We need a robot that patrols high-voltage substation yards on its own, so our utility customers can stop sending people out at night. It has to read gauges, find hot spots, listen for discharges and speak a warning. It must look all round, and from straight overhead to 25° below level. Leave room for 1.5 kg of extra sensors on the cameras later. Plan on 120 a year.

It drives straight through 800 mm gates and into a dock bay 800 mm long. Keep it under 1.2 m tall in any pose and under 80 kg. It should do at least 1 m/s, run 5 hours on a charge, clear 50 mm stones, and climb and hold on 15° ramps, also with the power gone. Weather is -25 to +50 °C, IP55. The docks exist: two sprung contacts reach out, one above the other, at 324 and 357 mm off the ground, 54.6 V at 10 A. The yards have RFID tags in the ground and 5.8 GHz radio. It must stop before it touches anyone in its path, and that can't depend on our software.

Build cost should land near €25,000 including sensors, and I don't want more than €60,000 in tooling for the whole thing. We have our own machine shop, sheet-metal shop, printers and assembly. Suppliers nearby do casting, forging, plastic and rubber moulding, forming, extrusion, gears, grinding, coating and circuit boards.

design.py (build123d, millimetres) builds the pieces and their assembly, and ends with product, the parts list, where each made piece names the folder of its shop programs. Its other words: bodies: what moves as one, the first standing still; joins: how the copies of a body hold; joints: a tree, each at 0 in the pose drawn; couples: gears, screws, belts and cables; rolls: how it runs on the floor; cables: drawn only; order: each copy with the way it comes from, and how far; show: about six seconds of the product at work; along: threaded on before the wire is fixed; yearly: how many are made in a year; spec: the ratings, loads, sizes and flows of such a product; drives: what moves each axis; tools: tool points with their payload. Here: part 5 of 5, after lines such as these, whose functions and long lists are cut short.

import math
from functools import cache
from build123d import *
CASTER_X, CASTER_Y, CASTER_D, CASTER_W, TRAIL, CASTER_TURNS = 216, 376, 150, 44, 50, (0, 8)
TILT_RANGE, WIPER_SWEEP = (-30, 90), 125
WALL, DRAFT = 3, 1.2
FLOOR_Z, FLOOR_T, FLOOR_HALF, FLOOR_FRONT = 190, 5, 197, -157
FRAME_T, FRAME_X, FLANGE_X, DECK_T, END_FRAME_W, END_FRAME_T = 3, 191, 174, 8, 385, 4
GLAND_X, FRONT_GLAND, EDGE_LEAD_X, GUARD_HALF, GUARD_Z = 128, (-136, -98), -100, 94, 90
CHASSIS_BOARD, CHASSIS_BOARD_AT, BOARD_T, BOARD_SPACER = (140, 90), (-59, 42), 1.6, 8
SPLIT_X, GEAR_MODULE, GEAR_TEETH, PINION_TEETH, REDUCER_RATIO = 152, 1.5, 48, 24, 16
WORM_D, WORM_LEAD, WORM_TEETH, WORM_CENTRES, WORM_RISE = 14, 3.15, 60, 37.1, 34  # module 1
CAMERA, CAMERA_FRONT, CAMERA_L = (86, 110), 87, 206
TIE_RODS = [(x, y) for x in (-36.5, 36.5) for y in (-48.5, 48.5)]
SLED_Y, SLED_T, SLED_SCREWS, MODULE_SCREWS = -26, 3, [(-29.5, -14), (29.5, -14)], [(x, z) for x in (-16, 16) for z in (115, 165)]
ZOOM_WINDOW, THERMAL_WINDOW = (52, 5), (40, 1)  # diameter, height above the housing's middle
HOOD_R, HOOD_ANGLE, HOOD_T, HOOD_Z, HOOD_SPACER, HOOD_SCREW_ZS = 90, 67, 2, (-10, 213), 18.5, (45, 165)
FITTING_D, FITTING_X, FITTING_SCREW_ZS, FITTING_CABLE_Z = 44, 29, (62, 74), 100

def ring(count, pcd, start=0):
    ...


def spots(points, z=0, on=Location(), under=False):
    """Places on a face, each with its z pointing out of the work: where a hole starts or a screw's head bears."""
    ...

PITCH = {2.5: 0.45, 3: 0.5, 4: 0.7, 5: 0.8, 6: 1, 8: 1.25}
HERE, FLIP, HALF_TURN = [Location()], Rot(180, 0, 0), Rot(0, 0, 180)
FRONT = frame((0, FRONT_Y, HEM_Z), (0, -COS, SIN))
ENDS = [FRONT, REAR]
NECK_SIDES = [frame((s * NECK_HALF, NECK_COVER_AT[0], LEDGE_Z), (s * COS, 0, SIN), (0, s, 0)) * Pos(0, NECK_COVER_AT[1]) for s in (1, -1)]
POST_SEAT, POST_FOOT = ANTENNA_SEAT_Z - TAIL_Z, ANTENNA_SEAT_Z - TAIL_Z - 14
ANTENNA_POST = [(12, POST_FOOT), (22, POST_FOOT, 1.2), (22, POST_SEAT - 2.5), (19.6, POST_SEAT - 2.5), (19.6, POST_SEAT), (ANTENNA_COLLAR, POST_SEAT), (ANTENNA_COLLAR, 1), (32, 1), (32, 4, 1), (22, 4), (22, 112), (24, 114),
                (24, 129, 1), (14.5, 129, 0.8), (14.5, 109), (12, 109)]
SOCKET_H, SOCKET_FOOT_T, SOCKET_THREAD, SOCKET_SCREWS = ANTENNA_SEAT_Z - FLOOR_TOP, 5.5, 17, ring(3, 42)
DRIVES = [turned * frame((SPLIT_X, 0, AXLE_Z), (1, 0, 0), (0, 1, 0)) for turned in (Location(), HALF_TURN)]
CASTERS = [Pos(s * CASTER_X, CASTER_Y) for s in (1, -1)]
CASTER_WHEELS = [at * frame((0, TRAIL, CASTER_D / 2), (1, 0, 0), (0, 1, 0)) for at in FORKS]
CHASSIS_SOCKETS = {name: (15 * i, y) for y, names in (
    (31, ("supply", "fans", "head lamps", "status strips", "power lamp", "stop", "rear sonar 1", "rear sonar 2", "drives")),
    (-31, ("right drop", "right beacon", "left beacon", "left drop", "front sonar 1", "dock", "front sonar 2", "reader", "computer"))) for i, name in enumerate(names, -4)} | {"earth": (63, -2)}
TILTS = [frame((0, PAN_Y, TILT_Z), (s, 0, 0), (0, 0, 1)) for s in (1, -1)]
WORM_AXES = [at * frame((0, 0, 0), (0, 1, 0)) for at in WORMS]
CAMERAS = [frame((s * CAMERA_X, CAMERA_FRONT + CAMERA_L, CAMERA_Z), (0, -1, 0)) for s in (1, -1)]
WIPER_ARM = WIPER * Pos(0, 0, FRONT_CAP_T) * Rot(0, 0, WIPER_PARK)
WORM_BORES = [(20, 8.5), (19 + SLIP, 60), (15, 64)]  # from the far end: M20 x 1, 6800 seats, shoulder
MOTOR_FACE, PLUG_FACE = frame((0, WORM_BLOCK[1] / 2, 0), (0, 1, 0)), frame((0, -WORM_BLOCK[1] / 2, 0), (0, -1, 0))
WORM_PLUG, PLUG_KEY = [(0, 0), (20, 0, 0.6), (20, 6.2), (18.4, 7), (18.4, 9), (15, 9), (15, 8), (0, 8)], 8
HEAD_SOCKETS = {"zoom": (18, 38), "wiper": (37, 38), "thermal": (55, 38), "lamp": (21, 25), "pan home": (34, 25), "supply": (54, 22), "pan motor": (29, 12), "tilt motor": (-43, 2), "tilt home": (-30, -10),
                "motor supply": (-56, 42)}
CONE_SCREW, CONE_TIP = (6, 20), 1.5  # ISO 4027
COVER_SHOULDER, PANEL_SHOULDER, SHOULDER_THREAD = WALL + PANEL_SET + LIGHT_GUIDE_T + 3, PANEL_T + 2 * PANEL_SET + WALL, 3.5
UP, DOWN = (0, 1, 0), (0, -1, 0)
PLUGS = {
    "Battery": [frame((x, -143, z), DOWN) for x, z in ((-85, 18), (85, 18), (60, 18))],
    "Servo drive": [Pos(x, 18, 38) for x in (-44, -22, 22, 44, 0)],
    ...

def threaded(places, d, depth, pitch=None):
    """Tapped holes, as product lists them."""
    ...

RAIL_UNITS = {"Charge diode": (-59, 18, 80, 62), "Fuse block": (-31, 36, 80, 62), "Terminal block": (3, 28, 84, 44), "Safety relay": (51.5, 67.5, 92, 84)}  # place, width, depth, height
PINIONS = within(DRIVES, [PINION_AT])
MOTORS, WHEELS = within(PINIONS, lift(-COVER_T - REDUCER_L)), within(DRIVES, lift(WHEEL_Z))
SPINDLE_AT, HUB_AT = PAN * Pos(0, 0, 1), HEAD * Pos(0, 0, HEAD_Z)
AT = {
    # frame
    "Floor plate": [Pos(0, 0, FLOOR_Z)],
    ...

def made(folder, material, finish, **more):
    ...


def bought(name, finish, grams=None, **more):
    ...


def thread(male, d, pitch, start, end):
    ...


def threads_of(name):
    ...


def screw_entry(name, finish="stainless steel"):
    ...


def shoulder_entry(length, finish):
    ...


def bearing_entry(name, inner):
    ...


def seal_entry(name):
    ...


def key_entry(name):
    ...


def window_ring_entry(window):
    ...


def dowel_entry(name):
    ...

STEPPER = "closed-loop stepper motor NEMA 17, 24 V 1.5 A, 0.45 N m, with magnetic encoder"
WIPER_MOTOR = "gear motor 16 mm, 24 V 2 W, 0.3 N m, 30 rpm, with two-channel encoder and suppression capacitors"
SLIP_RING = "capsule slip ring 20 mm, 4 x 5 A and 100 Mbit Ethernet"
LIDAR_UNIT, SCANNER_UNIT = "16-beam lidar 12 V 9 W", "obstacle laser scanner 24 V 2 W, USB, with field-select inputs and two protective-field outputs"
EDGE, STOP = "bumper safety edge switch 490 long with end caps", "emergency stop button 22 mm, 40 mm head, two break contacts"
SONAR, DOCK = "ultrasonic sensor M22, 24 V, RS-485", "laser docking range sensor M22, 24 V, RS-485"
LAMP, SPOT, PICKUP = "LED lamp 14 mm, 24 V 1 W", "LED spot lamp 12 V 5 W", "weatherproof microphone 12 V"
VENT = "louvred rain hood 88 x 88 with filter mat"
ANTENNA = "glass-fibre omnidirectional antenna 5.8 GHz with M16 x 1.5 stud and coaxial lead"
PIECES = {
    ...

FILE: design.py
    "Stop button body": bought(STOP, "black plastic", 45, threads=[thread(True, 22, 1.5, 0, -14)]),
    "Stop button": bought(STOP, "#8a2a2e plastic", 15),
    "Key switch": bought("key switch 22 mm 24 V, start and reset", "black plastic", 45, threads=[thread(True, 22, 1.5, 0, -14)]),
    "Power lamp": bought("LED 5", "grey plastic"),
    "Antenna socket": made("antenna_socket", "aluminium 6061-T6", "anodised aluminium", threads=[thread(False, 22, 1.5, SOCKET_H, SOCKET_H - SOCKET_THREAD)]),
    "Socket grommet": bought("rubber sleeve grommet 8 x 12 x 7", "black rubber", 1, material="rubber EPDM"),
    "Socket screw, thread lock": screw_entry("Socket screw, thread lock"),
    "Antenna post": made("antenna_post", "aluminium 6061-T6", "black paint", threads=[thread(True, 22, 1.5, ANTENNA_POST[2][1], POST_FOOT)]),
    "Antenna plug": bought(ANTENNA, "nickel", 45, threads=[thread(True, 16, 1.5, 0, -12)]),
    "Antenna": bought(ANTENNA, "#7d8396 plastic", 110),
    "Backing plate": made("backing_plate", "aluminium 5052-H32", "anodised aluminium"),
    "Shell nut": bought("panel nut M22 x 1.5", "black plastic", 3, threads=[thread(False, 22, 1.5, 0, 4)]),
    "Tower gasket": made("tower_gasket", "foam", "light grey foam"),
    "Tower shell": made("tower_shell", "ASA", "white paint"),
    "Tower sleeve": bought("spacer sleeve 5.1 x 8 x 8", "stainless steel", material="stainless steel 304"),
    "Tower washer": bought("bonded sealing washer 5.1 x 15 x 1", "black zinc flake", material="stainless steel 304"),
    "Tower screw": screw_entry("Tower screw", "black zinc flake"),
    "Tie mount": bought("cable tie mount M3", "white plastic", 1, threads=threads_of("Tie mount")),
    "Tie screw": screw_entry("Tie screw"),
    "Scanner bezel": made("scanner_bezel", "acrylic", "white plastic"),
    "Outlet screw": screw_entry("Outlet screw"),
    "Outlet nut": bought("ISO10511 M4", "stainless steel"),
    "Nose": made("nose", "PA12", "white paint"),
    "Nose gasket": made("nose_gasket", "foam", "light grey foam"),
    "Nose insert": bought("INSERT M4x6", "brass"),
    "Nose screw": screw_entry("Nose screw"),
    "Lidar ring": made("lidar_ring", "aluminium 6061-T6", "white paint"),
    "Lidar": bought(LIDAR_UNIT, "#8c8c90 paint", 790, threads=threads_of("Lidar")),
    "Lidar window": bought(LIDAR_UNIT, "#111b33 plastic", 50),
    "Lidar screw": screw_entry("Lidar screw"),
    "Sun cap": made("sun_cap", "aluminium 6061-T6", "white paint"),
    "Scanner insert": bought("INSERT M3x4", "brass"),
    "Scanner": bought(SCANNER_UNIT, "white plastic", 160),
    "Scanner window": bought(SCANNER_UNIT, "black plastic", 20),
    "Scanner screw": screw_entry("Scanner screw"),
    "Head lamp": bought(LAMP, "#3a3833 plastic", 8),
    "Head lamp lens": bought(LAMP, "#d8d4c8 plastic", 1),
    "Neck shell": made("neck_shell", "ASA", "white paint"),
    "Neck screw": screw_entry("Neck screw"),
    "Neck gasket": made("neck_gasket", "foam", "black foam"),
    "Grille": made("grille", "acrylic", "black plastic"),
    "Speaker": bought("weatherproof speaker 40 mm 3 W 8 ohm", "black plastic", 25),
    "Hatch frame": made("hatch_frame", "aluminium 6061-T6", "anodised aluminium"),
    "Ledge gasket": made("ledge_gasket", "foam", "light grey foam"),
    "Cover gasket": made("cover_gasket", "foam", "light grey foam"),
    "Light guide": made("light_guide", "acrylic", "#3f80c4 plastic"),
    "Neck cover": made("neck_cover", "aluminium 5052-H32", "white paint"),
    "Status strip": bought("blue LED strip 24 V 1 W", "white plastic", 4),
    "Neck cover screw": shoulder_entry(COVER_SHOULDER, "white paint"),
    "Panel gasket": made("panel_gasket", "foam", "light grey foam"),
    "Front panel": made("front_panel", "aluminium 5052-H32", "white paint"),
    "Rear panel": made("rear_panel", "aluminium 5052-H32", "white paint"),
    "Panel screw": shoulder_entry(PANEL_SHOULDER, "stainless steel"),
    "Block stud": bought("STUD M4x16", "white paint"),
    "Contact block": made("contact_block", "acetal (POM)", "white plastic"),
    "Charge contact": made("charge_contact", "copper", "#8f8a86 nickel"),
    "Contact stud": bought("STUD M4x20", "#8f8a86 nickel"),
    "Block nut": bought("ISO10511 M4", "stainless steel"),
    "Terminal nut": bought("ISO4032 M4", "stainless steel"),
    "Charge lug": bought("ring terminal M4, 2.5 mm2", "tin", 2, material="copper"),
    "Contact nut": bought("ISO10511 M4", "stainless steel"),
    "Beacon receiver": bought("infrared docking beacon receiver 24 V", "#b5b0ae plastic", 10),
    "Sonar": bought(SONAR, "white plastic", 30, threads=[thread(True, 22, 1.5, 0, -14)]),
    "Sonar face": bought(SONAR, "#aaa6a6 plastic", 4),
    "Dock sensor": bought(DOCK, "white plastic", 40, threads=[thread(True, 22, 1.5, 0, -14)]),
    "Dock sensor lens": bought(DOCK, "#3c6c9c plastic", 2),
    "Main switch": bought("battery main switch 22 mm 60 V 32 A", "black plastic", 110, threads=[thread(True, 22, 1.5, 0, 10)]),
    "Release button": bought("flush push button 22 mm 24 V, IP65, momentary, two make contacts", "black plastic", 30, threads=[thread(True, 22, 1.5, 0, -14)]),
    "Button nut": bought("panel nut M22 x 1.5", "black plastic", 3, threads=[thread(False, 22, 1.5, 0, 4)]),
    "Panel nut": bought("panel nut M22 x 1.5", "black plastic", 3, threads=[thread(False, 22, 1.5, 0, 4)]),
    "Fan": bought("fan 80 x 25, 24 V 2 W", "black plastic", 80, threads=threads_of("Fan")),
    "Rain hood": bought(VENT, "white plastic", 24),
    "Filter mat": bought(VENT, "light grey felt", 1, material="felt"),
    "Fan screw": screw_entry("Fan screw"),
    # pan and tilt
    "Pan base": made("pan_base", "aluminium 6061-T6", "black paint"),
    "Pan base screw, thread lock": screw_entry("Pan base screw, thread lock"),
    "Pan spindle": made("pan_spindle", "stainless steel 303", "stainless steel"),
    "Spindle screw": screw_entry("Spindle screw"),
    "Pan key": key_entry("Pan key"),
    "Pan hub": made("pan_hub", "aluminium 6061-T6", "black paint"),
    "Pan hub screw": screw_entry("Pan hub screw"),
    "Pan seal": seal_entry("Pan seal"),
    "Pan bearing inner ring": bearing_entry("Pan bearing", True),
    "Pan bearing outer ring": bearing_entry("Pan bearing", False),
    "Pan spacer": made("pan_spacer", "aluminium 6061-T6", "anodised aluminium"),
    "Worm wheel": bought("throated worm wheel, module 1, 60 teeth, for a one-start worm of 14, bore 25 with keyway and index hole", "bronze", material="phosphor bronze"),
    "Locknut": bought("self-locking shaft nut KM5 M25 x 1.5", "steel", 25, threads=[thread(False, 25, 1.5, 0, 7)]),
    "Slip ring": bought(SLIP_RING, "black plastic", 30, threads=threads_of("Slip ring")),
    "Slip ring rotor": bought(SLIP_RING, "black plastic", 10),
    "Torque arm": made("torque_arm", "aluminium 5052-H32", "anodised aluminium"),
    "Slip ring screw": screw_entry("Slip ring screw"),
    "Worm block": made("worm_block", "aluminium 6061-T6", "anodised aluminium", threads=threaded([PLUG_FACE], *WORM_BORES[0], pitch=1)),
    "Worm block screw": screw_entry("Worm block screw", "white paint"),
    "Worm bearing inner ring": bearing_entry("Worm bearing", True),

    "Worm bearing outer ring": bearing_entry("Worm bearing", False),
    "Worm": made("worm", "case-hardening steel 16MnCr5", "steel"),
    "Worm plug, thread lock": made("worm_plug", "aluminium 6061-T6", "anodised aluminium", threads=[thread(True, 20, 1, 0, WORM_PLUG[2][1])]),
    "Worm set screw, thread lock": screw_entry("Worm set screw, thread lock"),
    "Stepper": bought(STEPPER, "black paint", 240, threads=threads_of("Stepper")),
    "Stepper rotor": bought(STEPPER, "steel", 70),
    "Stepper screw": screw_entry("Stepper screw"),
    "Home sensor": bought("reflective optical home switch 5 V", "black plastic", 4),
    "Home sensor screw": screw_entry("Home sensor screw"),
    "Head frame": made("head_frame", "aluminium 6063-T6", "white paint"),
    "Head board": made("head_board", "FR4", "green plastic"),
    "Side dowel": dowel_entry("Side dowel"),
    "Left side plate": made("left_side_plate", "aluminium 6061-T6", "white paint"),
    "Right side plate": made("right_side_plate", "aluminium 6061-T6", "white paint"),
    "Side seal": bought("EPDM O-ring, 2 mm cord, 185 bore", "black rubber", 2, material="rubber EPDM"),
    "Side plate screw": screw_entry("Side plate screw", "white paint"),
    "Tilt sleeve": made("tilt_sleeve", "aluminium 6061-T6", "white paint"),
    "Sleeve screw": screw_entry("Sleeve screw"),
    "Tilt bearing inner ring": bearing_entry("Tilt bearing", True),
    "Tilt bearing outer ring": bearing_entry("Tilt bearing", False),
    "Tilt seal": seal_entry("Tilt seal"),
    "Tilt shaft": made("tilt_shaft", "stainless steel 303", "stainless steel"),
    "Tilt key": key_entry("Tilt key"),
    "Flange key": key_entry("Flange key"),
    "Tilt spacer": made("tilt_spacer", "aluminium 6061-T6", "anodised aluminium"),
    "Flange O-ring": bought("ORING 23x2.5", "black rubber"),
    "Tilt flange": made("tilt_flange", "aluminium 6061-T6", "white paint"),
    "Flange screw": screw_entry("Flange screw"),
    "Flange set screw, thread lock": bought("cone-point set screw ISO 4027 M{}x{}".format(*CONE_SCREW), "stainless steel", material="stainless steel 304",
                                            threads=[thread(True, CONE_SCREW[0], PITCH[CONE_SCREW[0]], CONE_TIP / 2 + CONE_SCREW[1], CONE_SCREW[0] / 2)]),
    "Stop pin": dowel_entry("Stop pin"),
    # cameras
    "Left camera tube": made("left_camera_tube", "aluminium 6063-T6", "white paint"),
    "Right camera tube": made("right_camera_tube", "aluminium 6063-T6", "white paint"),
    "Zoom cap": made("zoom_cap", "aluminium 6061-T6", "white paint", threads=threaded(spots(TIE_RODS + SLED_SCREWS, under=True), 3, 7)),
    "Thermal cap": made("thermal_cap", "aluminium 6061-T6", "white paint", threads=threaded(spots(TIE_RODS + SLED_SCREWS, under=True), 3, 7)),
    "Rear cap": made("rear_cap", "aluminium 6061-T6", "white paint"),
    "Camera gasket": made("camera_gasket", "rubber EPDM", "light grey rubber"),
    "Tie rod": bought("ROD M3x202", "stainless steel"),
    "Dome nut": bought("DIN1587 M3", "stainless steel"),
    "Breather vent": bought("membrane breather vent M8", "light grey plastic", 2, threads=[thread(True, 8, 1.25, 0, -7)]),
    "Zoom window seal": made("zoom_window_seal", "rubber EPDM", "black rubber"),
    "Thermal window seal": made("thermal_window_seal", "rubber EPDM", "black rubber"),
    "Zoom window": bought("coated glass window 58, stepped to 51.4", "#26262a plastic", 34, material="glass"),
    "Thermal window": bought("coated germanium window 46 x 3", "#403c52 plastic", 27, material="glass"),
    "Zoom window heater": bought("self-limiting (PTC) ring heater 58 x 48, 12 V 2 W, 40 C", "black plastic", 2),
    "Zoom window ring": window_ring_entry(ZOOM_WINDOW),
    "Thermal window heater": bought("self-limiting (PTC) ring heater 46 x 36, 12 V 2 W, 40 C", "black plastic", 2),
    "Thermal window ring": window_ring_entry(THERMAL_WINDOW),
    "Camera sled": made("camera_sled", "aluminium 5052-H32", "anodised aluminium"),
    "Module screw": screw_entry("Module screw"),
    "Sled screw": screw_entry("Sled screw"),
    "Head switch": bought("miniature Ethernet switch 12 V 1 W, 3 ports with power feed", "black paint", 20, threads=threads_of("Head switch")),
    "Head switch screw": screw_entry("Head switch screw"),
    "Zoom camera": bought("30x zoom network camera module 1080p, 12 V 5 W", "black paint", 330, threads=threads_of("Zoom camera")),
    "Thermal camera": bought("radiometric thermal network camera module 640 x 512, 12 V 3 W, with powered audio input", "black paint", 260, threads=threads_of("Thermal camera")),
    "Hood spacer": bought(f"spacer sleeve 4.3 x 7 x {HOOD_SPACER}", "aluminium", 1),
    "Sun hood": made("sun_hood", "aluminium 5052-H32", "white paint"),
    "Hood screw": screw_entry("Hood screw", "white paint"),
    "Fitting grommet": bought("rubber sleeve grommet 8 x 10 x 7", "black rubber", 1, material="rubber EPDM"),
    "Spot lamp": bought(SPOT, "white paint", 140),
    "Spot lamp lens": bought(SPOT, "#55524c plastic", 3),
    "Pickup": bought(PICKUP, "white paint", 110),
    "Pickup grille": bought(PICKUP, "#d9d3c0 plastic", 5),
    "Fitting screw": screw_entry("Fitting screw", "white paint"),
    "Wiper O-ring": bought("ORING 4x1.5", "black rubber"),
    "Wiper motor": bought(WIPER_MOTOR, "steel", 40),
    "Wiper shaft": bought(WIPER_MOTOR, "stainless steel", 4),
    "Wiper motor screw": screw_entry("Wiper motor screw"),
    "Wiper arm": made("wiper_arm", "aluminium 6061-T6", "black paint"),
    "Wiper set screw, thread lock": screw_entry("Wiper set screw, thread lock"),
    "Wiper blade": bought("wiper blade rubber, 52 long", "black rubber", 1, material="rubber EPDM"),
    "Park magnet": bought("MAGNET 4x3", "nickel"),
    "Park sensor": bought("Hall switch 5 x 14, 3.3 V, 3 mT", "black plastic", 1),
}


def copies(*names):
    return [f"{name}-{i + 1}" for name in names for i in range(len(AT[name]))]


def half(k, *names):
    """The copies that belong to the first (0) or second (1) of two like units."""
    return [copy for name in names for copy in copies(name)[k * len(AT[name]) // 2:(k + 1) * len(AT[name]) // 2]]


def place(copy):
    name, number = copy.rsplit("-", 1)
    return AT[name][int(number) - 1]


def point(at, *local):
    return [round(v, 3) for v in (at * Pos(*local)).position]


def way(at, local=(0, 0, 1)):
    return [round(v, 6) for v in (at * Pos(local)).position - at.position]


def joined(how, name, *hosts):
    """Joins the copies of a piece to its hosts, an even share to each."""
    ours, theirs = copies(name), [copy for host in hosts for copy in ([host] if host[-1].isdigit() else copies(host))]
    return [[copy, theirs[i * len(theirs) // len(ours)], how] for i, copy in enumerate(ours)]


SIDE_NAMES, AXIS_NAMES = ("left", "right"), ("pan", "tilt")
WHEEL_PIECES = ("Axle", "Gear key", "Hub key", "Axle gear", "Wheel bearing inner ring", "Axle bearing inner ring", "Wheel hub", "Axle washer", "Axle screw, thread lock", "Wheel rim", "Tyre", "Wheel screw, thread lock", "Wheel cap")
BODIES = {
    "frame": ["Floor plate-1"],
    **{f"{side} {body}": half(k, *names) for k, side in enumerate(SIDE_NAMES) for body, names in {
        "wheel": WHEEL_PIECES, "pinion": ("Reducer output", "Pinion key", "Pinion", "Pinion washer", "Pinion screw, thread lock", "Pinion bearing inner ring"), "rotor": ("Reducer input", "Collar screw, thread lock", "Drive motor rotor"),
        "fork": ("Caster fork",), "caster": ("Caster wheel", "Caster tyre")}.items()},
    "head": copies("Head frame", "Pan hub", "Pan hub screw", "Pan seal", "Pan bearing outer ring", "Slip ring", "Torque arm", "Slip ring screw", "Worm block", "Worm block screw", "Worm bearing outer ring", "Worm plug, thread lock",
                   "Stepper", "Stepper screw", "Home sensor", "Home sensor screw", "Head board", "Side dowel", "Left side plate", "Right side plate", "Side seal", "Side plate screw", "Tilt sleeve",
                   "Sleeve screw", "Tilt bearing outer ring", "Tilt seal"),
    **{f"{axis} worm": half(k, "Worm", "Worm set screw, thread lock", "Worm bearing inner ring", "Stepper rotor") for k, axis in enumerate(AXIS_NAMES)},
    "cameras": ["Worm wheel-2", *copies(
        "Tilt shaft", "Tilt bearing inner ring", "Tilt key", "Flange key", "Tilt spacer", "Tilt flange", "Flange screw", "Flange set screw, thread lock", "Stop pin", "Left camera tube", "Right camera tube", "Zoom cap",
        "Thermal cap", "Rear cap", "Camera gasket", "Tie rod", "Dome nut", "Breather vent", "Zoom window seal", "Thermal window seal", "Zoom window", "Thermal window", "Camera sled", "Module screw", "Sled screw",
        "Zoom camera", "Thermal camera", "Hood spacer", "Sun hood", "Hood screw", "Spot lamp", "Spot lamp lens", "Pickup", "Pickup grille", "Fitting screw", "Fitting grommet",
        "Wiper O-ring", "Wiper motor", "Wiper motor screw", "Park sensor", "Flange O-ring", "Zoom window heater", "Thermal window heater", "Zoom window ring", "Thermal window ring", "Head switch", "Head switch screw")],
    "wiper": copies("Wiper shaft", "Wiper arm", "Wiper set screw, thread lock", "Wiper blade", "Park magnet"),
}

# Non-setting sealant fills the nose's seam, and beds the pods, lidar ring, contacts and their block, pan hub, sleeves, flanges, side fittings and each screw that passes an outer wall
# The side members' feet are bonded to the floor with polyurethane sealant, which also fills their lower corners; their end flanges and the antenna's post are bedded in the non-setting kind
# Each gear case holds 30 g of semi-fluid grease, filled at its plug; the worms run in a tacky synthetic grease
JOINS = [join for row in (
    *(("press", nut, host) for nut, host in (("Foot nut", "Side member"), ("Deck nut", "Side member"), ("End frame nut", "Side member"), ("Mast foot nut", "Deck plate"), ("Mast nut", "Mast cheek"),
                                             ("Head plate nut", "Mast cheek"), ("Shelf nut", "Computer plate"), ("Retainer nut", "Battery box"))),
    ("press", "Pod insert", "Left pod", "Right pod"), ("press", "Scanner insert", "Nose"), ("press", "Nose insert", "Nose"),  # knurled, and melted in with a hot tip
    ("press", "Caster stud", "Floor plate"), ("press", "Servo stud", "Side member"), ("press", "Block stud", "Front panel"), ("press", "Contact stud", "Charge contact"),  # their ribbed heads sink flush into the sheet
    ("press", "Axle seal", "Gear case"), ("press", "Pinion bearing outer ring", "Gear case"), ("press", "Wheel bearing inner ring", "Axle"),
    ("press", "Axle bearing inner ring", "Axle"), ("press", "Axle gear", "Axle"), ("press", "Cover dowel", "Gear case"), ("clamp", "Reducer input", "Drive motor rotor"),
    ("glue", "Wheel bearing outer ring", "Gear case"), ("glue", "Axle bearing outer ring", "Gear cover"), ("glue", "Pinion bearing inner ring", "Pinion"),  # retaining compound of medium strength
    ("overmould", "Tyre", "Wheel rim"), ("snap", "Wheel cap", "Wheel rim"),
    ("press", "Pan seal", "Pan hub"), ("press", "Pan bearing outer ring", "Pan hub"), ("press", "Pan bearing inner ring", "Pan spindle"), ("glue", "Slip ring rotor", "Pan spindle"),
    ("press", "Worm bearing inner ring", "Worm"), ("press", "Side dowel", "Head frame"), ("press", "Tilt bearing outer ring", "Tilt sleeve"),
    ("press", "Tilt seal", "Tilt sleeve"), ("press", "Stop pin", "Tilt flange-1"), ("press", "Tilt shaft", "Worm wheel-2"),
    ("press", "Tilt bearing inner ring", "Tilt shaft"),  # a push fit, so that the side plates come off again
    *(("snap", name, "DIN rail") for name in RAIL_UNITS),
    ("press", "Pod grommet", "Base shell"), ("press", "Blind grommet", "Side member-1"), ("press", "Antenna grommet", "Side member-2"), ("press", "Socket grommet", "Antenna socket"),
    ("press", "Edge lead grommet", "Bumper rail"), ("press", "Fitting grommet", "Left camera tube", "Right camera tube"),
    # The bonds are elastic: tape for foams, strips and light guides, silicone for the rest
    ("glue", "Side member", "Floor plate"), ("glue", "Flank seal", "Side member"), ("glue", "Corner seal", "Base shell"), ("glue", "Hatch frame", "Neck shell"), ("glue", "Stop pad", "Battery box"),
    ("glue", "Safety edge", "Bumper rail"), ("glue", "Status strip", "Neck cover"), ("glue", "Grille", "Neck shell"), ("glue", "Speaker", "Grille"), ("glue", "Beacon receiver", "Front panel"),
    ("glue", "Drop sensor", "Left pod", "Right pod"), ("glue", "Head lamp", "Nose"), ("glue", "Power lamp", "Base shell"), ("glue", "Sun cap", "Lidar"), ("glue", "Battery pad", "Battery box"),
    ("glue", "Neck gasket", "Pan base"), ("glue", "Ledge gasket", "Tower shell"), ("glue", "Light guide", "Neck cover"), ("glue", "Cover gasket", "Light guide"),
    ("glue", "Tower gasket", "Base shell"), ("glue", "Panel gasket", "Front panel", "Rear panel", "End frame"), ("glue", "Sill seal", "End frame"), ("glue", "Nose gasket", "Tower shell"),
    ("glue", "Scanner bezel", "Tower shell"), ("glue", "Zoom window heater", "Zoom window"), ("glue", "Thermal window heater", "Thermal window"), ("glue", "Park sensor", "Zoom cap"),
    ("glue", "Park magnet", "Wiper arm"), ("glue", "Wiper blade", "Wiper arm"), ("glue", "Head lamp lens", "Head lamp"), ("glue", "Spot lamp lens", "Spot lamp"),
) for join in joined(*row)] + [[gasket, "Base shell-1", "glue"] for gasket in half(1, "Panel gasket")]


def hinge(name, on, moves, at, axis=None, **more):
    return {"name": name, "type": "hinge", "on": on, "moves": moves, "at": point(at), "axis": axis or way(at), **more}


ACROSS = [1, 0, 0]
JOINTS = [
    *(joint for k, side in enumerate(SIDE_NAMES) for joint in (
        hinge(f"{side} wheel", "frame", f"{side} wheel", WHEELS[k], ACROSS), hinge(f"{side} pinion", "frame", f"{side} pinion", PINIONS[k], ACROSS), hinge(f"{side} rotor", "frame", f"{side} rotor", MOTORS[k], ACROSS),
        hinge(f"{side} swivel", "frame", f"{side} fork", CASTERS[k] * Pos(0, 0, FLOOR_Z - 12)), hinge(f"{side} caster", f"{side} fork", f"{side} caster", CASTER_WHEELS[k]))),
    hinge("pan", "frame", "head", HUB_AT), hinge("tilt", "head", "cameras", TILTS[1], range=list(TILT_RANGE)),
    *(hinge(f"{axis} worm", "head", f"{axis} worm", WORM_AXES[k]) for k, axis in enumerate(AXIS_NAMES)),
    hinge("wiper", "cameras", "wiper", WIPER_ARM, way(WIPER_ARM, (0, 0, -1)), range=[0, WIPER_SWEEP]),
]
COUPLES = [
    *(couple for k, side in enumerate(SIDE_NAMES) for couple in (
        {"follows": f"{side} pinion", "drive": f"{side} wheel", "ratio": -GEAR_TEETH / PINION_TEETH, "between": half(k, "Pinion", "Axle gear")},
        {"follows": f"{side} rotor", "drive": f"{side} pinion", "ratio": REDUCER_RATIO, "between": half(k, "Reducer input", "Reducer output"), "unit": True})),
    *({"follows": f"{axis} worm", "drive": axis, "ratio": ratio, "between": half(k, "Worm", "Worm wheel")} for k, (axis, ratio) in enumerate(zip(AXIS_NAMES, (-WORM_TEETH, WORM_TEETH)))),
]
DRIVE_RATINGS = [
    *({"joint": f"{side} wheel", "by": half(k, "Drive motor", "Drive motor rotor"), "rated": 18, "peak": 45, "speed": 560, "brake": True} for k, side in enumerate(SIDE_NAMES)),
    *({"joint": axis, "by": half(k, "Stepper", "Stepper rotor"), "rated": 6, "peak": 9, "speed": speed} for k, (axis, speed) in enumerate(zip(AXIS_NAMES, (60, 30)))),
    {"joint": "wiper", "by": ["Wiper motor-1", "Wiper shaft-1"], "rated": 0.3, "peak": 0.5, "speed": 180},
]

# ================================================================ order of assembly
OUT, IN, ABOVE, BELOW, AHEAD, BEHIND = (0, 0, 1), (0, 0, -1), [0, 0, 1], [0, 0, -1], [0, -1, 0], [0, 1, 0]


def put(which, local=OUT, travel=300):
    """Brings copies in along one of their own axes; those that come the same way share a step."""
    steps = {}
    for copy in copies(which) if isinstance(which, str) else which:
        steps.setdefault(tuple(way(place(copy), local)), []).append(copy)
    return [{"put": group, "from": list(direction), "travel": travel} for direction, group in steps.items()]


def bring(which, direction, travel=700):
    return [{"put": copies(which) if isinstance(which, str) else which, "from": direction, "travel": travel}]


def built(name, first, steps, direction, travel=700):
    """Builds a group aside on its first copies, and brings it in."""
    return [{"group": name, "steps": [{"put": first}, *(step for some in steps for step in some)]}, *bring([f"@{name}"], direction, travel)]


def rings(name, *numbers):
    return [f"{name} {ring} ring-{number}" for number in numbers for ring in ("inner", "outer")]


def wheel_drive(k):
    side, outward, inward = SIDE_NAMES[k], way(DRIVES[k]), way(DRIVES[k], IN)
    one = lambda name, local=OUT: put(half(k, name), local)
    axle = [put(rings("Wheel bearing", k + 1)), one("Gear key", ACROSS), one("Axle gear", IN), put(rings("Axle bearing", k + 1), IN)]
    reducer = [one("Collar screw, thread lock"), one("Pinion key", ACROSS), one("Reducer O-ring"), one("Gear cover"), one("Reducer screw"), one("Pinion"), one("Pinion washer"), one("Pinion screw, thread lock")]
    return built(f"{side} drive", half(k, "Gear case"), [
        one("Axle seal", IN), put(rings("Pinion bearing", k + 1), IN), built(f"{side} axle", half(k, "Axle"), axle, inward), one("Cover dowel", IN), one("Case seal", IN),
        built(f"{side} reducer", half(k, "Reducer", "Reducer output", "Reducer input"), reducer, inward), one("Gear cover screw"), one("Grease plug"),
        bring(half(k, "Drive motor", "Drive motor rotor"), inward), one("Motor screw"), one("Hub key", ACROSS), bring(half(k, "Wheel hub"), outward), one("Axle washer"), one("Axle screw, thread lock")], BELOW)


def worm_drive(k, direction):
    one = lambda name, local=OUT: put(half(k, name), local)
    worm = [put(rings("Worm bearing", 2 * k + 1), IN), put(rings("Worm bearing", 2 * k + 2)), one("Worm set screw, thread lock")]
    return built(f"{AXIS_NAMES[k]} drive", half(k, "Worm block"), [
        built(f"{AXIS_NAMES[k]} worm", half(k, "Worm"), worm, way(WORM_AXES[k], IN)), one("Worm plug, thread lock", IN), put(half(k, "Stepper", "Stepper rotor")), one("Stepper screw"), one("Home sensor"),
        put("Torque arm") * (k == 0), one("Home sensor screw")], direction)


def side_of_head(k, inside):
    one = lambda name, local=OUT: put(half(k, name), local)
    sleeve = [put(rings("Tilt bearing", k + 1), IN), one("Tilt seal")]
    return built(f"{SIDE_NAMES[k]} side", copies(f"{SIDE_NAMES[k].title()} side plate"), [
        built(f"{SIDE_NAMES[k]} sleeve", half(k, "Tilt sleeve"), sleeve, way(TILTS[k])), one("Sleeve screw"), one("Side seal", IN), *inside], way(TILTS[k]))


def camera(k):
    """The empty tube goes onto the shaft and takes in the leads; they are plugged from behind, before the rear cap closes it."""
    side, kind, fitting = SIDE_NAMES[k], ("Zoom", "Thermal")[k], (("Spot lamp", "Spot lamp lens"), ("Pickup", "Pickup grille"))[k]
    one = lambda name, local=OUT: put(half(k, name), local)
    wiper = [put("Park sensor", IN), put("Wiper O-ring", IN), bring(copies("Wiper motor", "Wiper shaft"), BEHIND), put("Wiper motor screw"),
             built("wiper", copies("Wiper arm"), [put("Park magnet", IN), put("Wiper blade", IN)], AHEAD), put("Wiper set screw, thread lock")]
    sled = [bring(f"{kind} camera", ABOVE), one("Module screw"), *[bring("Head switch", ABOVE), put("Head switch screw")] * k]
    cap = [*(put(f"{kind} {name}", IN) for name in ("window seal", "window", "window heater", "window ring")), *wiper * (k == 0), one("Tie rod", IN), put([f"Camera gasket-{2 * k + 1}"], IN),
           built(f"{side} sled", half(k, "Camera sled"), sled, BEHIND), one("Sled screw")]
    tube = [one("Tilt flange", IN), one("Flange screw"), put("Stop pin", IN) * (k == 0), one("Fitting grommet"), bring(copies(*fitting), way(TILTS[k])), one("Fitting screw")]
    return [step for some in (
        built(f"{side} tube", copies(f"{side.title()} camera tube"), tube, way(TILTS[k])), one("Flange set screw, thread lock"), built(f"{side} cap", copies(f"{kind} cap"), cap, AHEAD),
        put([f"Camera gasket-{2 * k + 2}"], IN), one("Rear cap", IN), one("Dome nut"), one("Breather vent"), one("Hood spacer"), bring(half(k, "Sun hood"), ABOVE), one("Hood screw")) for step in some]


def pan_tilt_unit():
    """The head is wired, and the leads are drawn through the tilt shaft, while its right side is still open."""
    bearings = [put(rings("Pan bearing", 1), IN), put("Pan spacer"), put(rings("Pan bearing", 2)), put("Pan seal"), put("Pan spindle", IN), put("Pan key", ACROSS), put(["Worm wheel-1"]), put("Locknut"), put(copies("Slip ring", "Slip ring rotor"))]
    shaft = built("tilt shaft", copies("Tilt shaft"), [put("Tilt key", ACROSS), bring(["Worm wheel-2"], ACROSS), put("Tilt spacer")], way(TILTS[1]))
    return built("pan-tilt unit", copies("Head frame"), [
        put("Side dowel"), built("pan bearings", copies("Pan hub"), bearings, BELOW), put("Pan hub screw"), worm_drive(0, way(TILTS[1])), put(half(0, "Worm block screw")), put("Slip ring screw"), bring("Head board", ACROSS),
        side_of_head(0, [shaft, worm_drive(1, BELOW), put(half(1, "Worm block screw"))]), side_of_head(1, []), put("Side plate screw"), put("Flange O-ring"), put("Flange key", ACROSS),
        camera(0), camera(1), built("pan base", copies("Pan base"), [put("Neck gasket", IN)], BELOW), put("Spindle screw")], ABOVE)


def hoods(k):
    """The rain hoods of the rear panel (0) or of the tower (1)."""
    return [put(list(pair)) for pair in zip(half(k, "Rain hood"), half(k, "Filter mat"))]


def end_panel(k):
    one = lambda *names: put(half(k, *names))
    front = [put("Block stud", IN), put("Contact block", IN), *(built(f"contact {i + 1}", [copy], [put(half(i, "Contact stud"), IN)], way(FRONT)) for i, copy in enumerate(copies("Charge contact"))),
             put("Block nut"), put("Terminal nut"), put("Charge lug"), put("Contact nut"), put("Beacon receiver", IN), put(copies("Dock sensor", "Dock sensor lens"))]
    rear = [put("Main switch", IN), put("Release button"), put("Button nut"), *hoods(0), put("Fan", IN), put("Fan screw")]
    sonars = [put([sonar, face]) for sonar, face in zip(half(k, "Sonar"), half(k, "Sonar face"))]
    return built(("front panel", "rear panel")[k], copies(("Front panel", "Rear panel")[k]), [*(front, rear)[k], *sonars, one("Panel nut"), put([f"Panel gasket-{k + 1}"], IN)], way(ENDS[k])) + one("Panel screw")


def order():
    both = lambda build: [step for k in (0, 1) for step in build(k)]
    caster = lambda k: bring(half(k, "Caster plate", "Caster fork", "Caster wheel", "Caster tyre"), BELOW)
    member = lambda k: built(f"{SIDE_NAMES[k]} member", half(k, "Side member"), [*(put(half(k, nut), travel=40) for nut in ("Foot nut", "Deck nut", "End frame nut")), put(half(k, "Servo stud"), IN),
                                                                                 put(half(k, "Servo drive")), put(half(k, "Servo nut")), put(("Blind grommet", "Antenna grommet")[k]), put(half(k, "Flank seal"), ACROSS)], ABOVE)
    cheek = lambda k: built(f"{SIDE_NAMES[k]} cheek", half(k, "Mast cheek"), [put(half(k, "Mast nut"), travel=40), put(half(k, "Head plate nut"))], ABOVE)
    pod = lambda k: built(f"{SIDE_NAMES[k]} pod", copies(f"{SIDE_NAMES[k].title()} pod"), [put(half(k, "Pod insert")), put(half(k, "Drop sensor"))], way(DRIVES[k]))
    wheel = lambda k: built(f"{SIDE_NAMES[k]} wheel", half(k, "Wheel rim"), [put(half(k, "Tyre"))], way(DRIVES[k]))  # the tyre is cured on its rim, not pushed on
    cover = lambda k: built(f"{SIDE_NAMES[k]} cover", half(k, "Neck cover"), [put(half(k, name), IN) for name in ("Status strip", "Light guide", "Cover gasket")], way(NECK_SIDES[k]))
    tray = [put("Converter 24 V"), put("Converter 12 V"), put("Contactor"), put("Unit screw, thread lock"), put("DIN rail"), put("Rail screw"), *(put(name) for name in RAIL_UNITS), put("Board spacer"), put("Chassis board"), put("Board screw")]
    base = [put("Pod grommet", travel=30), both(pod), put("Pod screw", travel=100), put(copies("Stop button body", "Stop button")), put("Key switch"), put("Backing plate", travel=50), put("Shell nut", travel=50), put("Power lamp", IN, 30),
            put(half(1, "Panel gasket"), IN, 50), put("Corner seal", (-0.8, 0, -0.6), 30), put("End frame", IN, 50), put("Tower gasket")]
    nose = [put("Scanner insert"), put("Nose insert"), *(put(half(k, "Head lamp", "Head lamp lens")) for k in (0, 1)), put("Lidar ring"), put(copies("Lidar", "Lidar window")), bring("Lidar bracket", BEHIND), put("Lidar screw"), put("Sun cap"),
            put(copies("Scanner", "Scanner window"), IN), put("Scanner screw")]
    tower = [put("Tie mount", IN, 30), put("Tie screw"), put("Ledge gasket"), put("Scanner bezel"), *hoods(1), put("Outlet screw"), put("Outlet nut", travel=50), put("Nose gasket"),
             built("nose", copies("Nose"), nose, AHEAD), put("Nose screw", travel=100)]
    neck = [put("Hatch frame", IN, 60), put("Grille", IN, 60), put("Speaker", IN, 60), bring("Head plate", BELOW), put("Neck screw"), pan_tilt_unit(), put("Pan base screw, thread lock")]
    return [{"put": copies("Floor plate")}, *(step for some in (
        put("Caster stud", IN), both(wheel_drive), put("Case screw"), put("Cable gland"), put("Drain"), put("Belly guard", IN), put("Guard screw, thread lock"), both(caster),
        [{"put": [nut], "path": [[0, 0, -10.5], [0, math.copysign(45, place(nut).position.Y - CASTER_Y), 0], [math.copysign(150, place(nut).position.X), 0, 0]]} for nut in copies("Caster nut")],
        put("Bumper bracket", IN), put("Bumper foot screw"), put("Reader bracket", IN), put("Reader foot screw, thread lock"), bring("Tag reader", BELOW), put("Reader screw"), put("Bumper rail"), put("Bumper rail screw"),
        put("Edge lead grommet"), put(copies("Safety edge", "Safety edge cap")), both(member), put("Foot screw"), *(put([lug]) for lug in copies("Earth lug")), put("Earth screw"),
        built("antenna socket", copies("Antenna socket"), [put("Socket grommet")], ABOVE), put("Socket screw, thread lock"),
        put("Rubber mount"), built("power tray", copies("Power tray"), tray, ABOVE), put("Tray screw, thread lock"),
        put("Fuse holder"), put("Fuse holder screw"), put("Battery slide"), put("Slide screw"),
        built("battery box", copies("Battery box"), [put("Retainer nut"), put("Battery pad", IN), put("Stop pad", travel=30)], ABOVE), put("Battery box screw, thread lock"),
        built("deck", copies("Deck plate"), [put("Mast foot nut"), put("IMU"), put("IMU screw")], ABOVE), put("Deck screw"), both(cheek), put("Mast foot screw"),
        built("computer", copies("Computer plate"), [put("Shelf nut"), put("Computer"), put("Computer screw")], ABOVE),
        built("network", copies("Network plate"), [put("Ethernet switch", IN), put("Radio", IN), put("Network screw")], BEHIND), put("Mast screw"), put("Plug block"), put("Plug block screw"),
        built("base", copies("Base shell"), base, ABOVE), put("End frame screw"), put("Sill seal", UP, 30), put("Antenna post"), put(copies("Antenna plug", "Antenna")), built("tower", copies("Tower shell"), tower, ABOVE),
        put("Tower sleeve"), put("Tower washer"), put("Tower screw"),
        put("Shelf screw"), built("neck", copies("Neck shell"), neck, ABOVE), put("Head plate screw"), both(cover), put("Neck cover screw"),
        bring("Battery", BEHIND), put("Battery retainer"), put("Retainer screw, thread lock"), both(end_panel), both(wheel), put("Wheel screw, thread lock"), put("Wheel cap"),
    ) for step in some)]


# ================================================================ cables
BODY_OF = {copy: body for body, members in BODIES.items() for copy in members}
RED, BLACK, ORANGE, GREY, BLUE, GREEN = (f"{colour} rubber" for colour in ("red", "black", "orange", "grey", "blue", "green"))


def plug(copy, number=0):
    return copy, place(copy) * next(places for name, places in PLUGS.items() if copy.startswith(name))[number]


def front(copy, *at):
    return copy, place(copy) * Pos(*at)


def back(copy, *at):
    return copy, place(copy) * Pos(*at) * FLIP


def chassis(name):
    return front("Chassis board-1", *CHASSIS_SOCKETS[name], BOARD_T)


def head(name):
    return front("Head board-1", *HEAD_SOCKETS[name], BOARD_T)


def upper(side, way):
    """One of the five ways of the left (1) or right (2) plug block, counted from the mast forward."""
    return plug(f"Plug block-{side}", way)


def lower(side, way):
    return upper(side, way + 5)


def heater(kind, window):
    return back(f"{kind} window heater-1", window[0] / 2 - 1, 0, 0)


def spindle(lane):
    """One of three ways side by side up the pan spindle, to the slip ring."""
    x, y = ring(3, 6, 210)[lane]
    return front("Pan spindle-1", x, y, -9), back("Slip ring rotor-1", x, y, -10)


def bore(lane, x, side=1):
    """One of five places side by side in the tilt shaft, running to the left (1) or to the right (-1)."""
    return (front if side > 0 else back)("Tilt shaft-1", *ring(5, 6.4)[lane], x)


def loop(at, heading=(0, 0, 1)):
    """The far turn of a slack loop in the head, which lets the tilt shaft run through its range."""
    return "Head frame-1", Plane(at, z_dir=heading).location


def cable(d, finish, *stops):
    """A stop is a place on a copy, with z along the lead, or a plain point on the body of the last such place."""
    through = []
    for i, stop in enumerate(stops):
        if isinstance(stop[0], str):
            body = BODY_OF.get(stop[0], "frame")
            through.append([body, point(stop[1]), way(stop[1], IN if i == len(stops) - 1 else OUT)])
        else:
            through.append([body, list(stop)])
    return {"d": d, "finish": finish, "through": through}


CABLES = [
    # 48 V; the leads to the end panels hang in a bight, so that a panel can be stood beside its door
    cable(6, RED, plug("Battery-1"), (129, 470, 277), plug("Fuse holder-1")),
    cable(6, RED, plug("Fuse holder-1", 1), (140, 345, 335), (115, 438, 268), plug("Main switch-1", 1)),
    cable(6, RED, plug("Main switch-1"), (118, 437, 263), (160, 380, 335), (132, 195, 340), plug("Terminal block-1", 4)),
    cable(6, BLACK, plug("Battery-1", 1), (-126, 473, 262), (-125, 179, 317), plug("Terminal block-1", 3)),
    cable(8, BLACK, plug("Terminal block-1", 2), plug("Contactor-1", 3)),
    cable(7, BLACK, plug("Contactor-1", 1), plug("Servo drive-1")),
    cable(7, BLACK, plug("Contactor-1", 2), plug("Servo drive-2", 3)),
    cable(5, BLACK, plug("Terminal block-1", 1), (-11, -77, 329), plug("Fuse block-1", 2)),
    cable(5, BLACK, plug("Fuse block-1", 6), plug("Converter 24 V-1")),
    cable(5, BLACK, plug("Fuse block-1", 5), (16, -28, 318), plug("Converter 12 V-1")),
    # charging
    cable(5, BLACK, plug("Charge lug-1"), (60, -135, 320), (29, -111, 375), plug("Terminal block-1")),
    cable(5, RED, plug("Charge lug-2"), (30, -125, 355), plug("Charge diode-1")),
    cable(5, RED, plug("Charge diode-1", 1), (-50, -69, 309), plug("Fuse block-1")),
    # wheel motors
    cable(8, ORANGE, plug("Drive motor-1"), front("Cable gland-1", 0, 0, -8), front("Cable gland-1", 0, 0, 25), (121, 2, 295), plug("Servo drive-1", 2)),
    cable(8, ORANGE, plug("Drive motor-2"), front("Cable gland-2", 0, 0, -8), front("Cable gland-2", 0, 0, 25), (-121, 2, 295), plug("Servo drive-2", 1)),
    # 24 V and 12 V
    cable(4, BLACK, plug("Converter 24 V-1", 3), (3, 60, 272), chassis("supply")),
    cable(4, BLACK, plug("Converter 24 V-1", 2), (-60, 40, 393), (-66, 51, 604), plug("Computer-1")),
    cable(4, BLACK, plug("Converter 12 V-1", 1), (34, 137, 389), plug("Ethernet switch-1", 2)),
    cable(4, BLACK, plug("Converter 24 V-1", 1), (-14, -18, 302), plug("Fuse block-1", 7)),
    cable(4, BLACK, plug("Fuse block-1", 3), (-66, 20, 394), (-72, 50, 570), lower(2, 2)),
    cable(4, BLACK, plug("Fuse block-1", 4), (7, -95, 324), plug("Safety relay-1")),
    cable(4, BLACK, plug("Fuse block-1", 1), (-31, -97, 314), (-14, -136, 306), (17, -152, 286), plug("Safety relay-1", 12)),
    cable(4, BLACK, plug("Safety relay-1", 3), (59, 24, 390), (62, 50, 570), lower(1, 3)),
    # stop circuit
    cable(3, GREY, chassis("stop"), (14, -31, 322), plug("Safety relay-1", 2)),
    cable(3, GREY, plug("Safety relay-1", 7), (39, 50, 317), plug("Contactor-1")),
    cable(4, GREY, back("Safety edge-1", EDGE_LEAD_X, 0, 0), (-105, -135, 163), (-128, -106, 169), front("Cable gland-4", 0, 0, -8), front("Cable gland-4", 0, 0, 25), (-13, -90, 325), plug("Safety relay-1", 1)),
    cable(4, GREY, lower(1, 4), (70, 40, 570), (52, -55, 393), plug("Safety relay-1", 4)),
    cable(5, GREY, plug("Safety relay-1", 9), (96, -48, 332), (120, 8, 320), plug("Servo drive-1", 4)),
    cable(5, GREY, plug("Safety relay-1", 8), (40, -96, 350), (-90, 0, 336), plug("Servo drive-2", 4)),
    cable(3, GREY, back("Release button-1", 0, 0, -26), (-78, 446, 244), (-112, 447, 254), (-134, 415, 262), (-148, 330, 330), (-128, 168, 352), (40, 10, 352), plug("Safety relay-1", 10)),
    cable(5, BLUE, plug("Ethernet switch-1", 1), (6, 150, 520), (14, 142, 392), (56, 30, 342), plug("Safety relay-1", 11)),
    cable(3, GREY, back("Key switch-1", 0, 0, -26), (-141, 445, 396), (-117, 158, 342), plug("Safety relay-1", 5)),
    cable(4, GREY, back("Stop button body-1", 0, 0, -40), (-107, 343, 386), (-125, 179, 367), plug("Safety relay-1", 6)),
    # CAN
    cable(4, GREY, chassis("computer"), (-71, -36, 404), (-34, 55, 605), plug("Computer-1", 1)),
    cable(4, GREY, chassis("drives"), (12, 9, 273), plug("Servo drive-1", 1)),
    cable(4, GREY, plug("Servo drive-1", 3), (5, -37, 326), plug("Servo drive-2")),
    cable(4, GREY, plug("Servo drive-2", 2), (-134, 170, 270), (-116, 454, 240), plug("Battery-1", 2)),
    # sensors, fans and lamps of the base
    cable(4, GREY, chassis("front sonar 1"), (-100, -11, 298), (-115, -60, 320), back("Sonar-1", 0, 0, -26)),
    cable(4, GREY, chassis("front sonar 2"), (110, -40, 335), back("Sonar-2", 0, 0, -26)),
    cable(4, GREY, chassis("rear sonar 2"), (106, 125, 321), (170, 330, 320), back("Sonar-3", 0, 0, -26)),
    cable(4, GREY, chassis("rear sonar 1"), (-115, 155, 293), (-165, 330, 320), back("Sonar-4", 0, 0, -26)),
    cable(4, GREY, chassis("dock"), (-90, -80, 320), back("Dock sensor-1", 0, 0, -26)),
    cable(4, GREY, plug("Tag reader-1"), front("Cable gland-3", 0, 0, -8), front("Cable gland-3", 0, 0, 25), (108, -32, 270), (50, -1, 270), chassis("reader")),
    cable(3, GREY, chassis("right beacon"), (-110, -20, 360), back("Beacon receiver-1", 0, 0, -12)),
    cable(3, GREY, chassis("left beacon"), (7, 44, 292), (110, -20, 360), back("Beacon receiver-2", 0, 0, -12)),
    cable(3, GREY, chassis("left drop"), (81, -21, 294), back("Pod grommet-1", 0, 0, 2), back("Pod grommet-1", 0, 0, -WALL), back("Drop sensor-1", 0, 0, -12)),
    cable(3, GREY, chassis("right drop"), (-134, -2, 285), back("Pod grommet-2", 0, 0, 2), back("Pod grommet-2", 0, 0, -WALL), back("Drop sensor-2", 0, 0, -12)),
    cable(3, BLACK, chassis("fans"), (-120, 168, 326), (-140, 340, 360), (-119, 430, 276), back("Fan-2", 34, -20, -25)),
    cable(3, BLACK, back("Fan-2", -34, -20, -25), back("Fan-1", 34, -20, -25)),
    cable(2, BLACK, chassis("power lamp"), (-120, 170, 289), (-128, 384, 355), back("Power lamp-1", 0, 0, -4)),
    cable(3, BLACK, chassis("head lamps"), (-70, 30, 471), lower(2, 4)),
    cable(3, BLACK, chassis("status strips"), (-58, 63, 393), (-60, 44, 560), lower(2, 3)),
    # computer and network
    cable(4, BLACK, plug("IMU-1"), (-13, 58, 604), plug("Computer-1", 2)),
    cable(4, BLACK, plug("Computer-1", 3), (-22, 92, 618), (-56, 93, 632), lower(2, 1)),
    cable(3, BLACK, plug("Computer-1", 5), lower(1, 2)),
    cable(3, BLACK, plug("Computer-1", 6), lower(1, 1)),
    cable(5, BLUE, plug("Computer-1", 4), (14, 106, 607), plug("Ethernet switch-1", 4)),
    cable(5, BLUE, plug("Ethernet switch-1", 5), (-24, 135, 598), (-30, 112, 610), (-58, 104, 626), lower(2, 0)),
    cable(5, BLUE, plug("Radio-1"), (28, 157, 520), plug("Ethernet switch-1")),
    cable(4, BLUE, plug("Ethernet switch-1", 3), (24, 135, 598), (30, 112, 610), (58, 104, 626), lower(1, 0)),
    # the antenna's lead is laid before the shell goes on, and drawn up through the post
    cable(5, BLACK, back("Antenna plug-1", 0, 0, -12), back("Antenna post-1", 0, 0, POST_FOOT), back("Antenna socket-1", -6, 0, 46), front("Socket grommet-1", 0, 0, 0),
          back("Antenna grommet-1", 0, 0, 2), back("Antenna grommet-1", 0, 0, -FRAME_T), (-164, 398, 230), (-147, 306, 282), (-129, 176, 320), (-54, 142, 384), plug("Radio-1", 1)),
    # from the plug blocks to the nose
    cable(4, GREY, plug("Scanner-1", 1), (19, -29, 622), (14, 24, 646), (14, 42, 680), (28, 46, 716), (56, 54, 728), upper(1, 4)),
    cable(4, BLACK, plug("Scanner-1"), (-4, -29, 618), (0, 24, 644), (0, 42, 680), (-18, 58, 720), (-52, 86, 732), upper(2, 1)),
    cable(5, BLUE, plug("Lidar-1"), (-6, -30, 640), (-11, 18, 644), (-11, 42, 680), (-22, 66, 710), (-50, 98, 728), upper(2, 0)),
    cable(3, BLACK, back("Head lamp-1", -3, 0, -14), (-62, -32, 616), (-26, 22, 644), (-21, 42, 680), (-34, 47, 716), (-57, 55, 728), upper(2, 4)),
    cable(3, BLACK, back("Head lamp-1", 3, 0, -14), back("Head lamp-2", 0, 0, -14)),
    # from the plug blocks to the neck; the head's three leads hang in a bight under the spindle
    cable(4, BLACK, upper(2, 2), (-52, 82, 738), (-28, 110, 716), (-14, 150, 672), (-4, 170, 690), *spindle(0)),
    cable(4, BLACK, upper(1, 3), (52, 76, 732), (26, 110, 712), (14, 150, 672), (4, 170, 690), *spindle(1)),
    cable(4, BLUE, upper(1, 0), (52, 104, 728), (34, 122, 706), (22, 166, 668), (4, 180, 690), *spindle(2)),
    cable(3, BLACK, back("Speaker-1", 0, 0, -16), (-44, 52, 732), (20, 62, 738), (58, 78, 736), upper(1, 2)),
    cable(3, BLACK, back("Speaker-2", 0, 0, -16), (52, 62, 738), (62, 86, 738), upper(1, 1)),
    cable(3, BLACK, upper(2, 3), (-54, 68, 738), (0, 52, 746), (62, 48, 740), (82, 56, 720), back("Status strip-1", -52, 0, -2)),
    cable(3, BLACK, back("Status strip-1", -42, 0, -2), (82, 68, 724), (60, 68, 746), (-60, 74, 746), (-82, 70, 724), back("Status strip-2", 42, 0, -2)),
    # head
    cable(3, BLACK, front("Slip ring-1", -4, 0, 34), (-26, 161, 876), (-52, 134, 857), head("supply")),
    cable(3, BLACK, front("Slip ring-1", 0, -5, 34), (16, 146, 887), head("motor supply")),
    cable(4, GREY, head("pan motor"), (-35, 206, 863), plug("Stepper-1")),
    cable(4, GREY, head("tilt motor"), (21, 170, 836), (-15, 220, 856), plug("Stepper-2")),
    cable(2, GREY, head("pan home"), (-35, 125, 855), plug("Home sensor-1")),
    cable(2, GREY, head("tilt home"), (25, 129, 825), (10, 136, 835), (4, 144, 846), plug("Home sensor-2")),
    # through the tilt shaft to the cameras
    cable(3, GREY, head("zoom"), (-19, 151, 856), (-25, 183, 844), loop((-28, 198, 860)), (-29, 179, 882), (-13, 175, 897), bore(3, 5), bore(3, 108), (122, 178, 901), (134, 213, 912),
          (152, 220, 920), plug("Zoom camera-1", 1)),
    cable(3.5, GREY, head("wiper"), (-35, 157, 838), loop((-40, 205, 856)), (-41, 199, 869), (-40, 179, 882), (-32, 173, 891), (-15, 175, 900), bore(4, 5), bore(4, 108), (126, 177, 908), (128, 194, 931),
          (133, 216, 927), (150, 217, 889), back("Wiper motor-1", 0, 0, -46)),
    cable(2.5, BLACK, head("lamp"), (-20, 174, 844), loop((-21, 194, 862)), (-20, 174, 890), bore(1, 5), bore(1, 108), (123, 174, 902), (133, 205, 915), (167, 209, 919), back("Spot lamp-1", FITTING_CABLE_Z, 0, 0)),
    cable(3, BLACK, head("thermal"), (-50, 176, 843), loop((-48, 198, 860)), (-46, 178, 884), (-53, 173, 895), bore(2, -66, -1), bore(2, -108, -1), plug("Head switch-1")),
    cable(3, BLUE, front("Slip ring-1", 4, 0, 34), (8, 192, 876), loop((-11, 209, 872), (-1, 0, 0)), (-38, 178, 883), (-44, 174, 889), (-53, 173, 896), bore(3, -66, -1), bore(3, -108, -1),
          (-123, 179, 901), plug("Head switch-1", 1)),
    cable(3, BLUE, plug("Head switch-1", 2), (-141, 198, 905), bore(0, -108), bore(0, 108), (124, 176, 895), (129, 189, 893), (127, 231, 909), plug("Zoom camera-1")),
    # in the camera housings
    cable(4, BLACK, plug("Head switch-1", 3), plug("Thermal camera-1")),
    cable(2.5, BLACK, plug("Thermal camera-1", 1), (-149, 260, 911), back("Pickup-1", FITTING_CABLE_Z, 0, 0)),
    cable(2.5, BLACK, heater("Zoom", ZOOM_WINDOW), (181, 102, 921), (185, 116, 921), plug("Zoom camera-1", 2)),
    cable(2.5, BLACK, heater("Thermal", THERMAL_WINDOW), (-138, 101, 917), (-132, 118, 917), plug("Thermal camera-1", 2)),
    cable(2, GREY, back("Park sensor-1", 0, 0, -14), (149, 156, 872), back("Wiper motor-1", -5, 0, -46)),
    # the frame is tied to the grounds of 12 V and 24 V
    cable(3, GREEN, plug("Converter 12 V-1", 2), (102, 15, 264), plug("Earth lug-1")),
    cable(3, GREEN, chassis("earth"), (35, 69, 257), plug("Earth lug-2")),
]

product = {
    "name": "Outdoor substation inspection patrol robot",
    "yearly": 120,
    "pieces": PIECES,
    "bodies": BODIES,
    "joins": JOINS,
    "joints": JOINTS,
    "couples": COUPLES,
    "drives": DRIVE_RATINGS,
    "rolls": {"along": AHEAD, "wheels": [[f"{side} {joint}", f"{tyre}-{k + 1}"] for joint, tyre in (("wheel", "Tyre"), ("caster", "Caster tyre")) for k, side in enumerate(SIDE_NAMES)]},

    "tools": [{"on": "Zoom cap-1", "at": point(CAMERAS[0], 0, CAMERA[1] / 2 - 12, CAMERA_L), "payload_kg": 1.5}],
    # Supply rails
    #   48 V, 25 A: battery, main fuse, main switch, terminal block; through the contactor to the servo drives (5 A each, 14 A for seconds at peak torque), and through fuses of 6 A and 4 A to the converters.
    #      The two front strips charge the battery at 54.6 V, 10 A through the diode, which keeps them dead, a 15 A fuse, the main switch and the main fuse.
    #   24 V, 8 A: first converter, to the computer (1 A), the chassis board (0.7 A) and, behind a 4 A fuse, in two circuits through the slip ring to the head board:
    #      one for its controller and the cameras (1.2 A), and one over the safety relay for pan, tilt and wiper (1.5 A).
    #      A 3 A fuse and a lead of their own feed the safety relay, and through it the brakes, the drives' logic, the contactor's coil and the scanner (1.5 A).
    #   12 V, 8 A: second converter, to the Ethernet switch, which feeds the lidar and the radio (1.6 A). The head board makes 12 V, 2 A for the cameras, their switch and the window heaters.
    #   The 48 V rail floats; the grounds of 24 V and 12 V meet the frame at the earth screw.
    # Drivers and inputs
    #   Wheel motors, their brakes and encoders: the servo drives, one hybrid cable each; CAN joins drives, battery, chassis board and computer.
    #   Pan and tilt steppers with encoders, home switches, wiper with its park sensor, and spot lamp: the head board, commanded by the zoom camera over RS-485.
    #   Sonars, docking sensor and tag reader: the chassis board's RS-485; beacon receivers and drop sensors: its inputs; fans, lamps and strips: its outputs.
    #      Both fans blow in through filters; the air passes battery, drives and computer, and leaves by the hoods in the tower's back.
    #   Scanner, inertial unit and speakers: the computer. Lidar and radio: Ethernet; the cameras: the head's switch. Pickup: the thermal camera's audio input. Window heaters: each camera's output.
    # Stop circuit: the safety relay, with a lead of its own to each servo drive (quick stop, two channels of STO, 24 V for logic and brake, encoder signals back), so that no stop passes through firmware or CAN
    #   Any stop cuts pan, tilt and wiper at once, and has the drives slow down at 2.1 m/s2; at rest, or as soon as a wheel lags that ramp, and after 0.6 s at the latest, the relay takes their torque off and closes the brakes.
    #   Stop button and safety edge also drop the contactor, and latch until the key switch resets them. The scanner doesn't latch: the robot goes on by itself once the field has been clear for 2 s.
    #   The relay picks the scanner's field by the wheels' speed: 1.3 m at full speed (0.5 m of it is needed on the ramp, 1.1 m if the ramp fails), 0.5 m up to 0.3 m/s,
    #      and none up to 0.1 m/s while the computer asks for docking over Ethernet. At that speed the robot stops within 10 of the safety edge's 15 mm of give; sonars and lidar slow it to this before low obstacles.
    #   While the release button on the rear panel is held, with the drives' torque off, the relay opens the brakes so that the robot can be pushed; a flat battery is fed through the front strips.
    # Holding: the spring brakes give 0.64 x 32 = 20.5 N m a wheel. On 15 degrees the robot asks 11.9 of them on the fall line (a factor of 1.7), and 14 at the worst heading (1.5).
    # Stopping: the centre of mass lies 147 behind the axle and 361 high, so the casters lift from 18 N m of braking a wheel. The drives brake with 14 N m at most, and go 0.3 m/s on such a slope.
    "cables": CABLES,
    "order": order(),
    "show": [{"move": {"roll": 600}, "seconds": 1.5}, {"move": {"pan": 75, "tilt": 45}, "seconds": 1.5}, {"move": {"wiper": WIPER_SWEEP}, "seconds": 0.7}, {"move": {"wiper": 0}, "seconds": 0.7},
             {"move": {"pan": -30, "tilt": -20}, "seconds": 2.2}, {"move": {"pan": 0, "tilt": 0, "roll": 1000}, "seconds": 1}],
    "spec": {"grams": 65000, "volts": 48, "watts": 260, "ip": 55, "run_hours": 5, "use": "vehicle, outdoor", "celsius": [-25, 50],
             "hot": {"Battery-1": 45, "Zoom window heater-1": 40, "Thermal window heater-1": 40}},
}
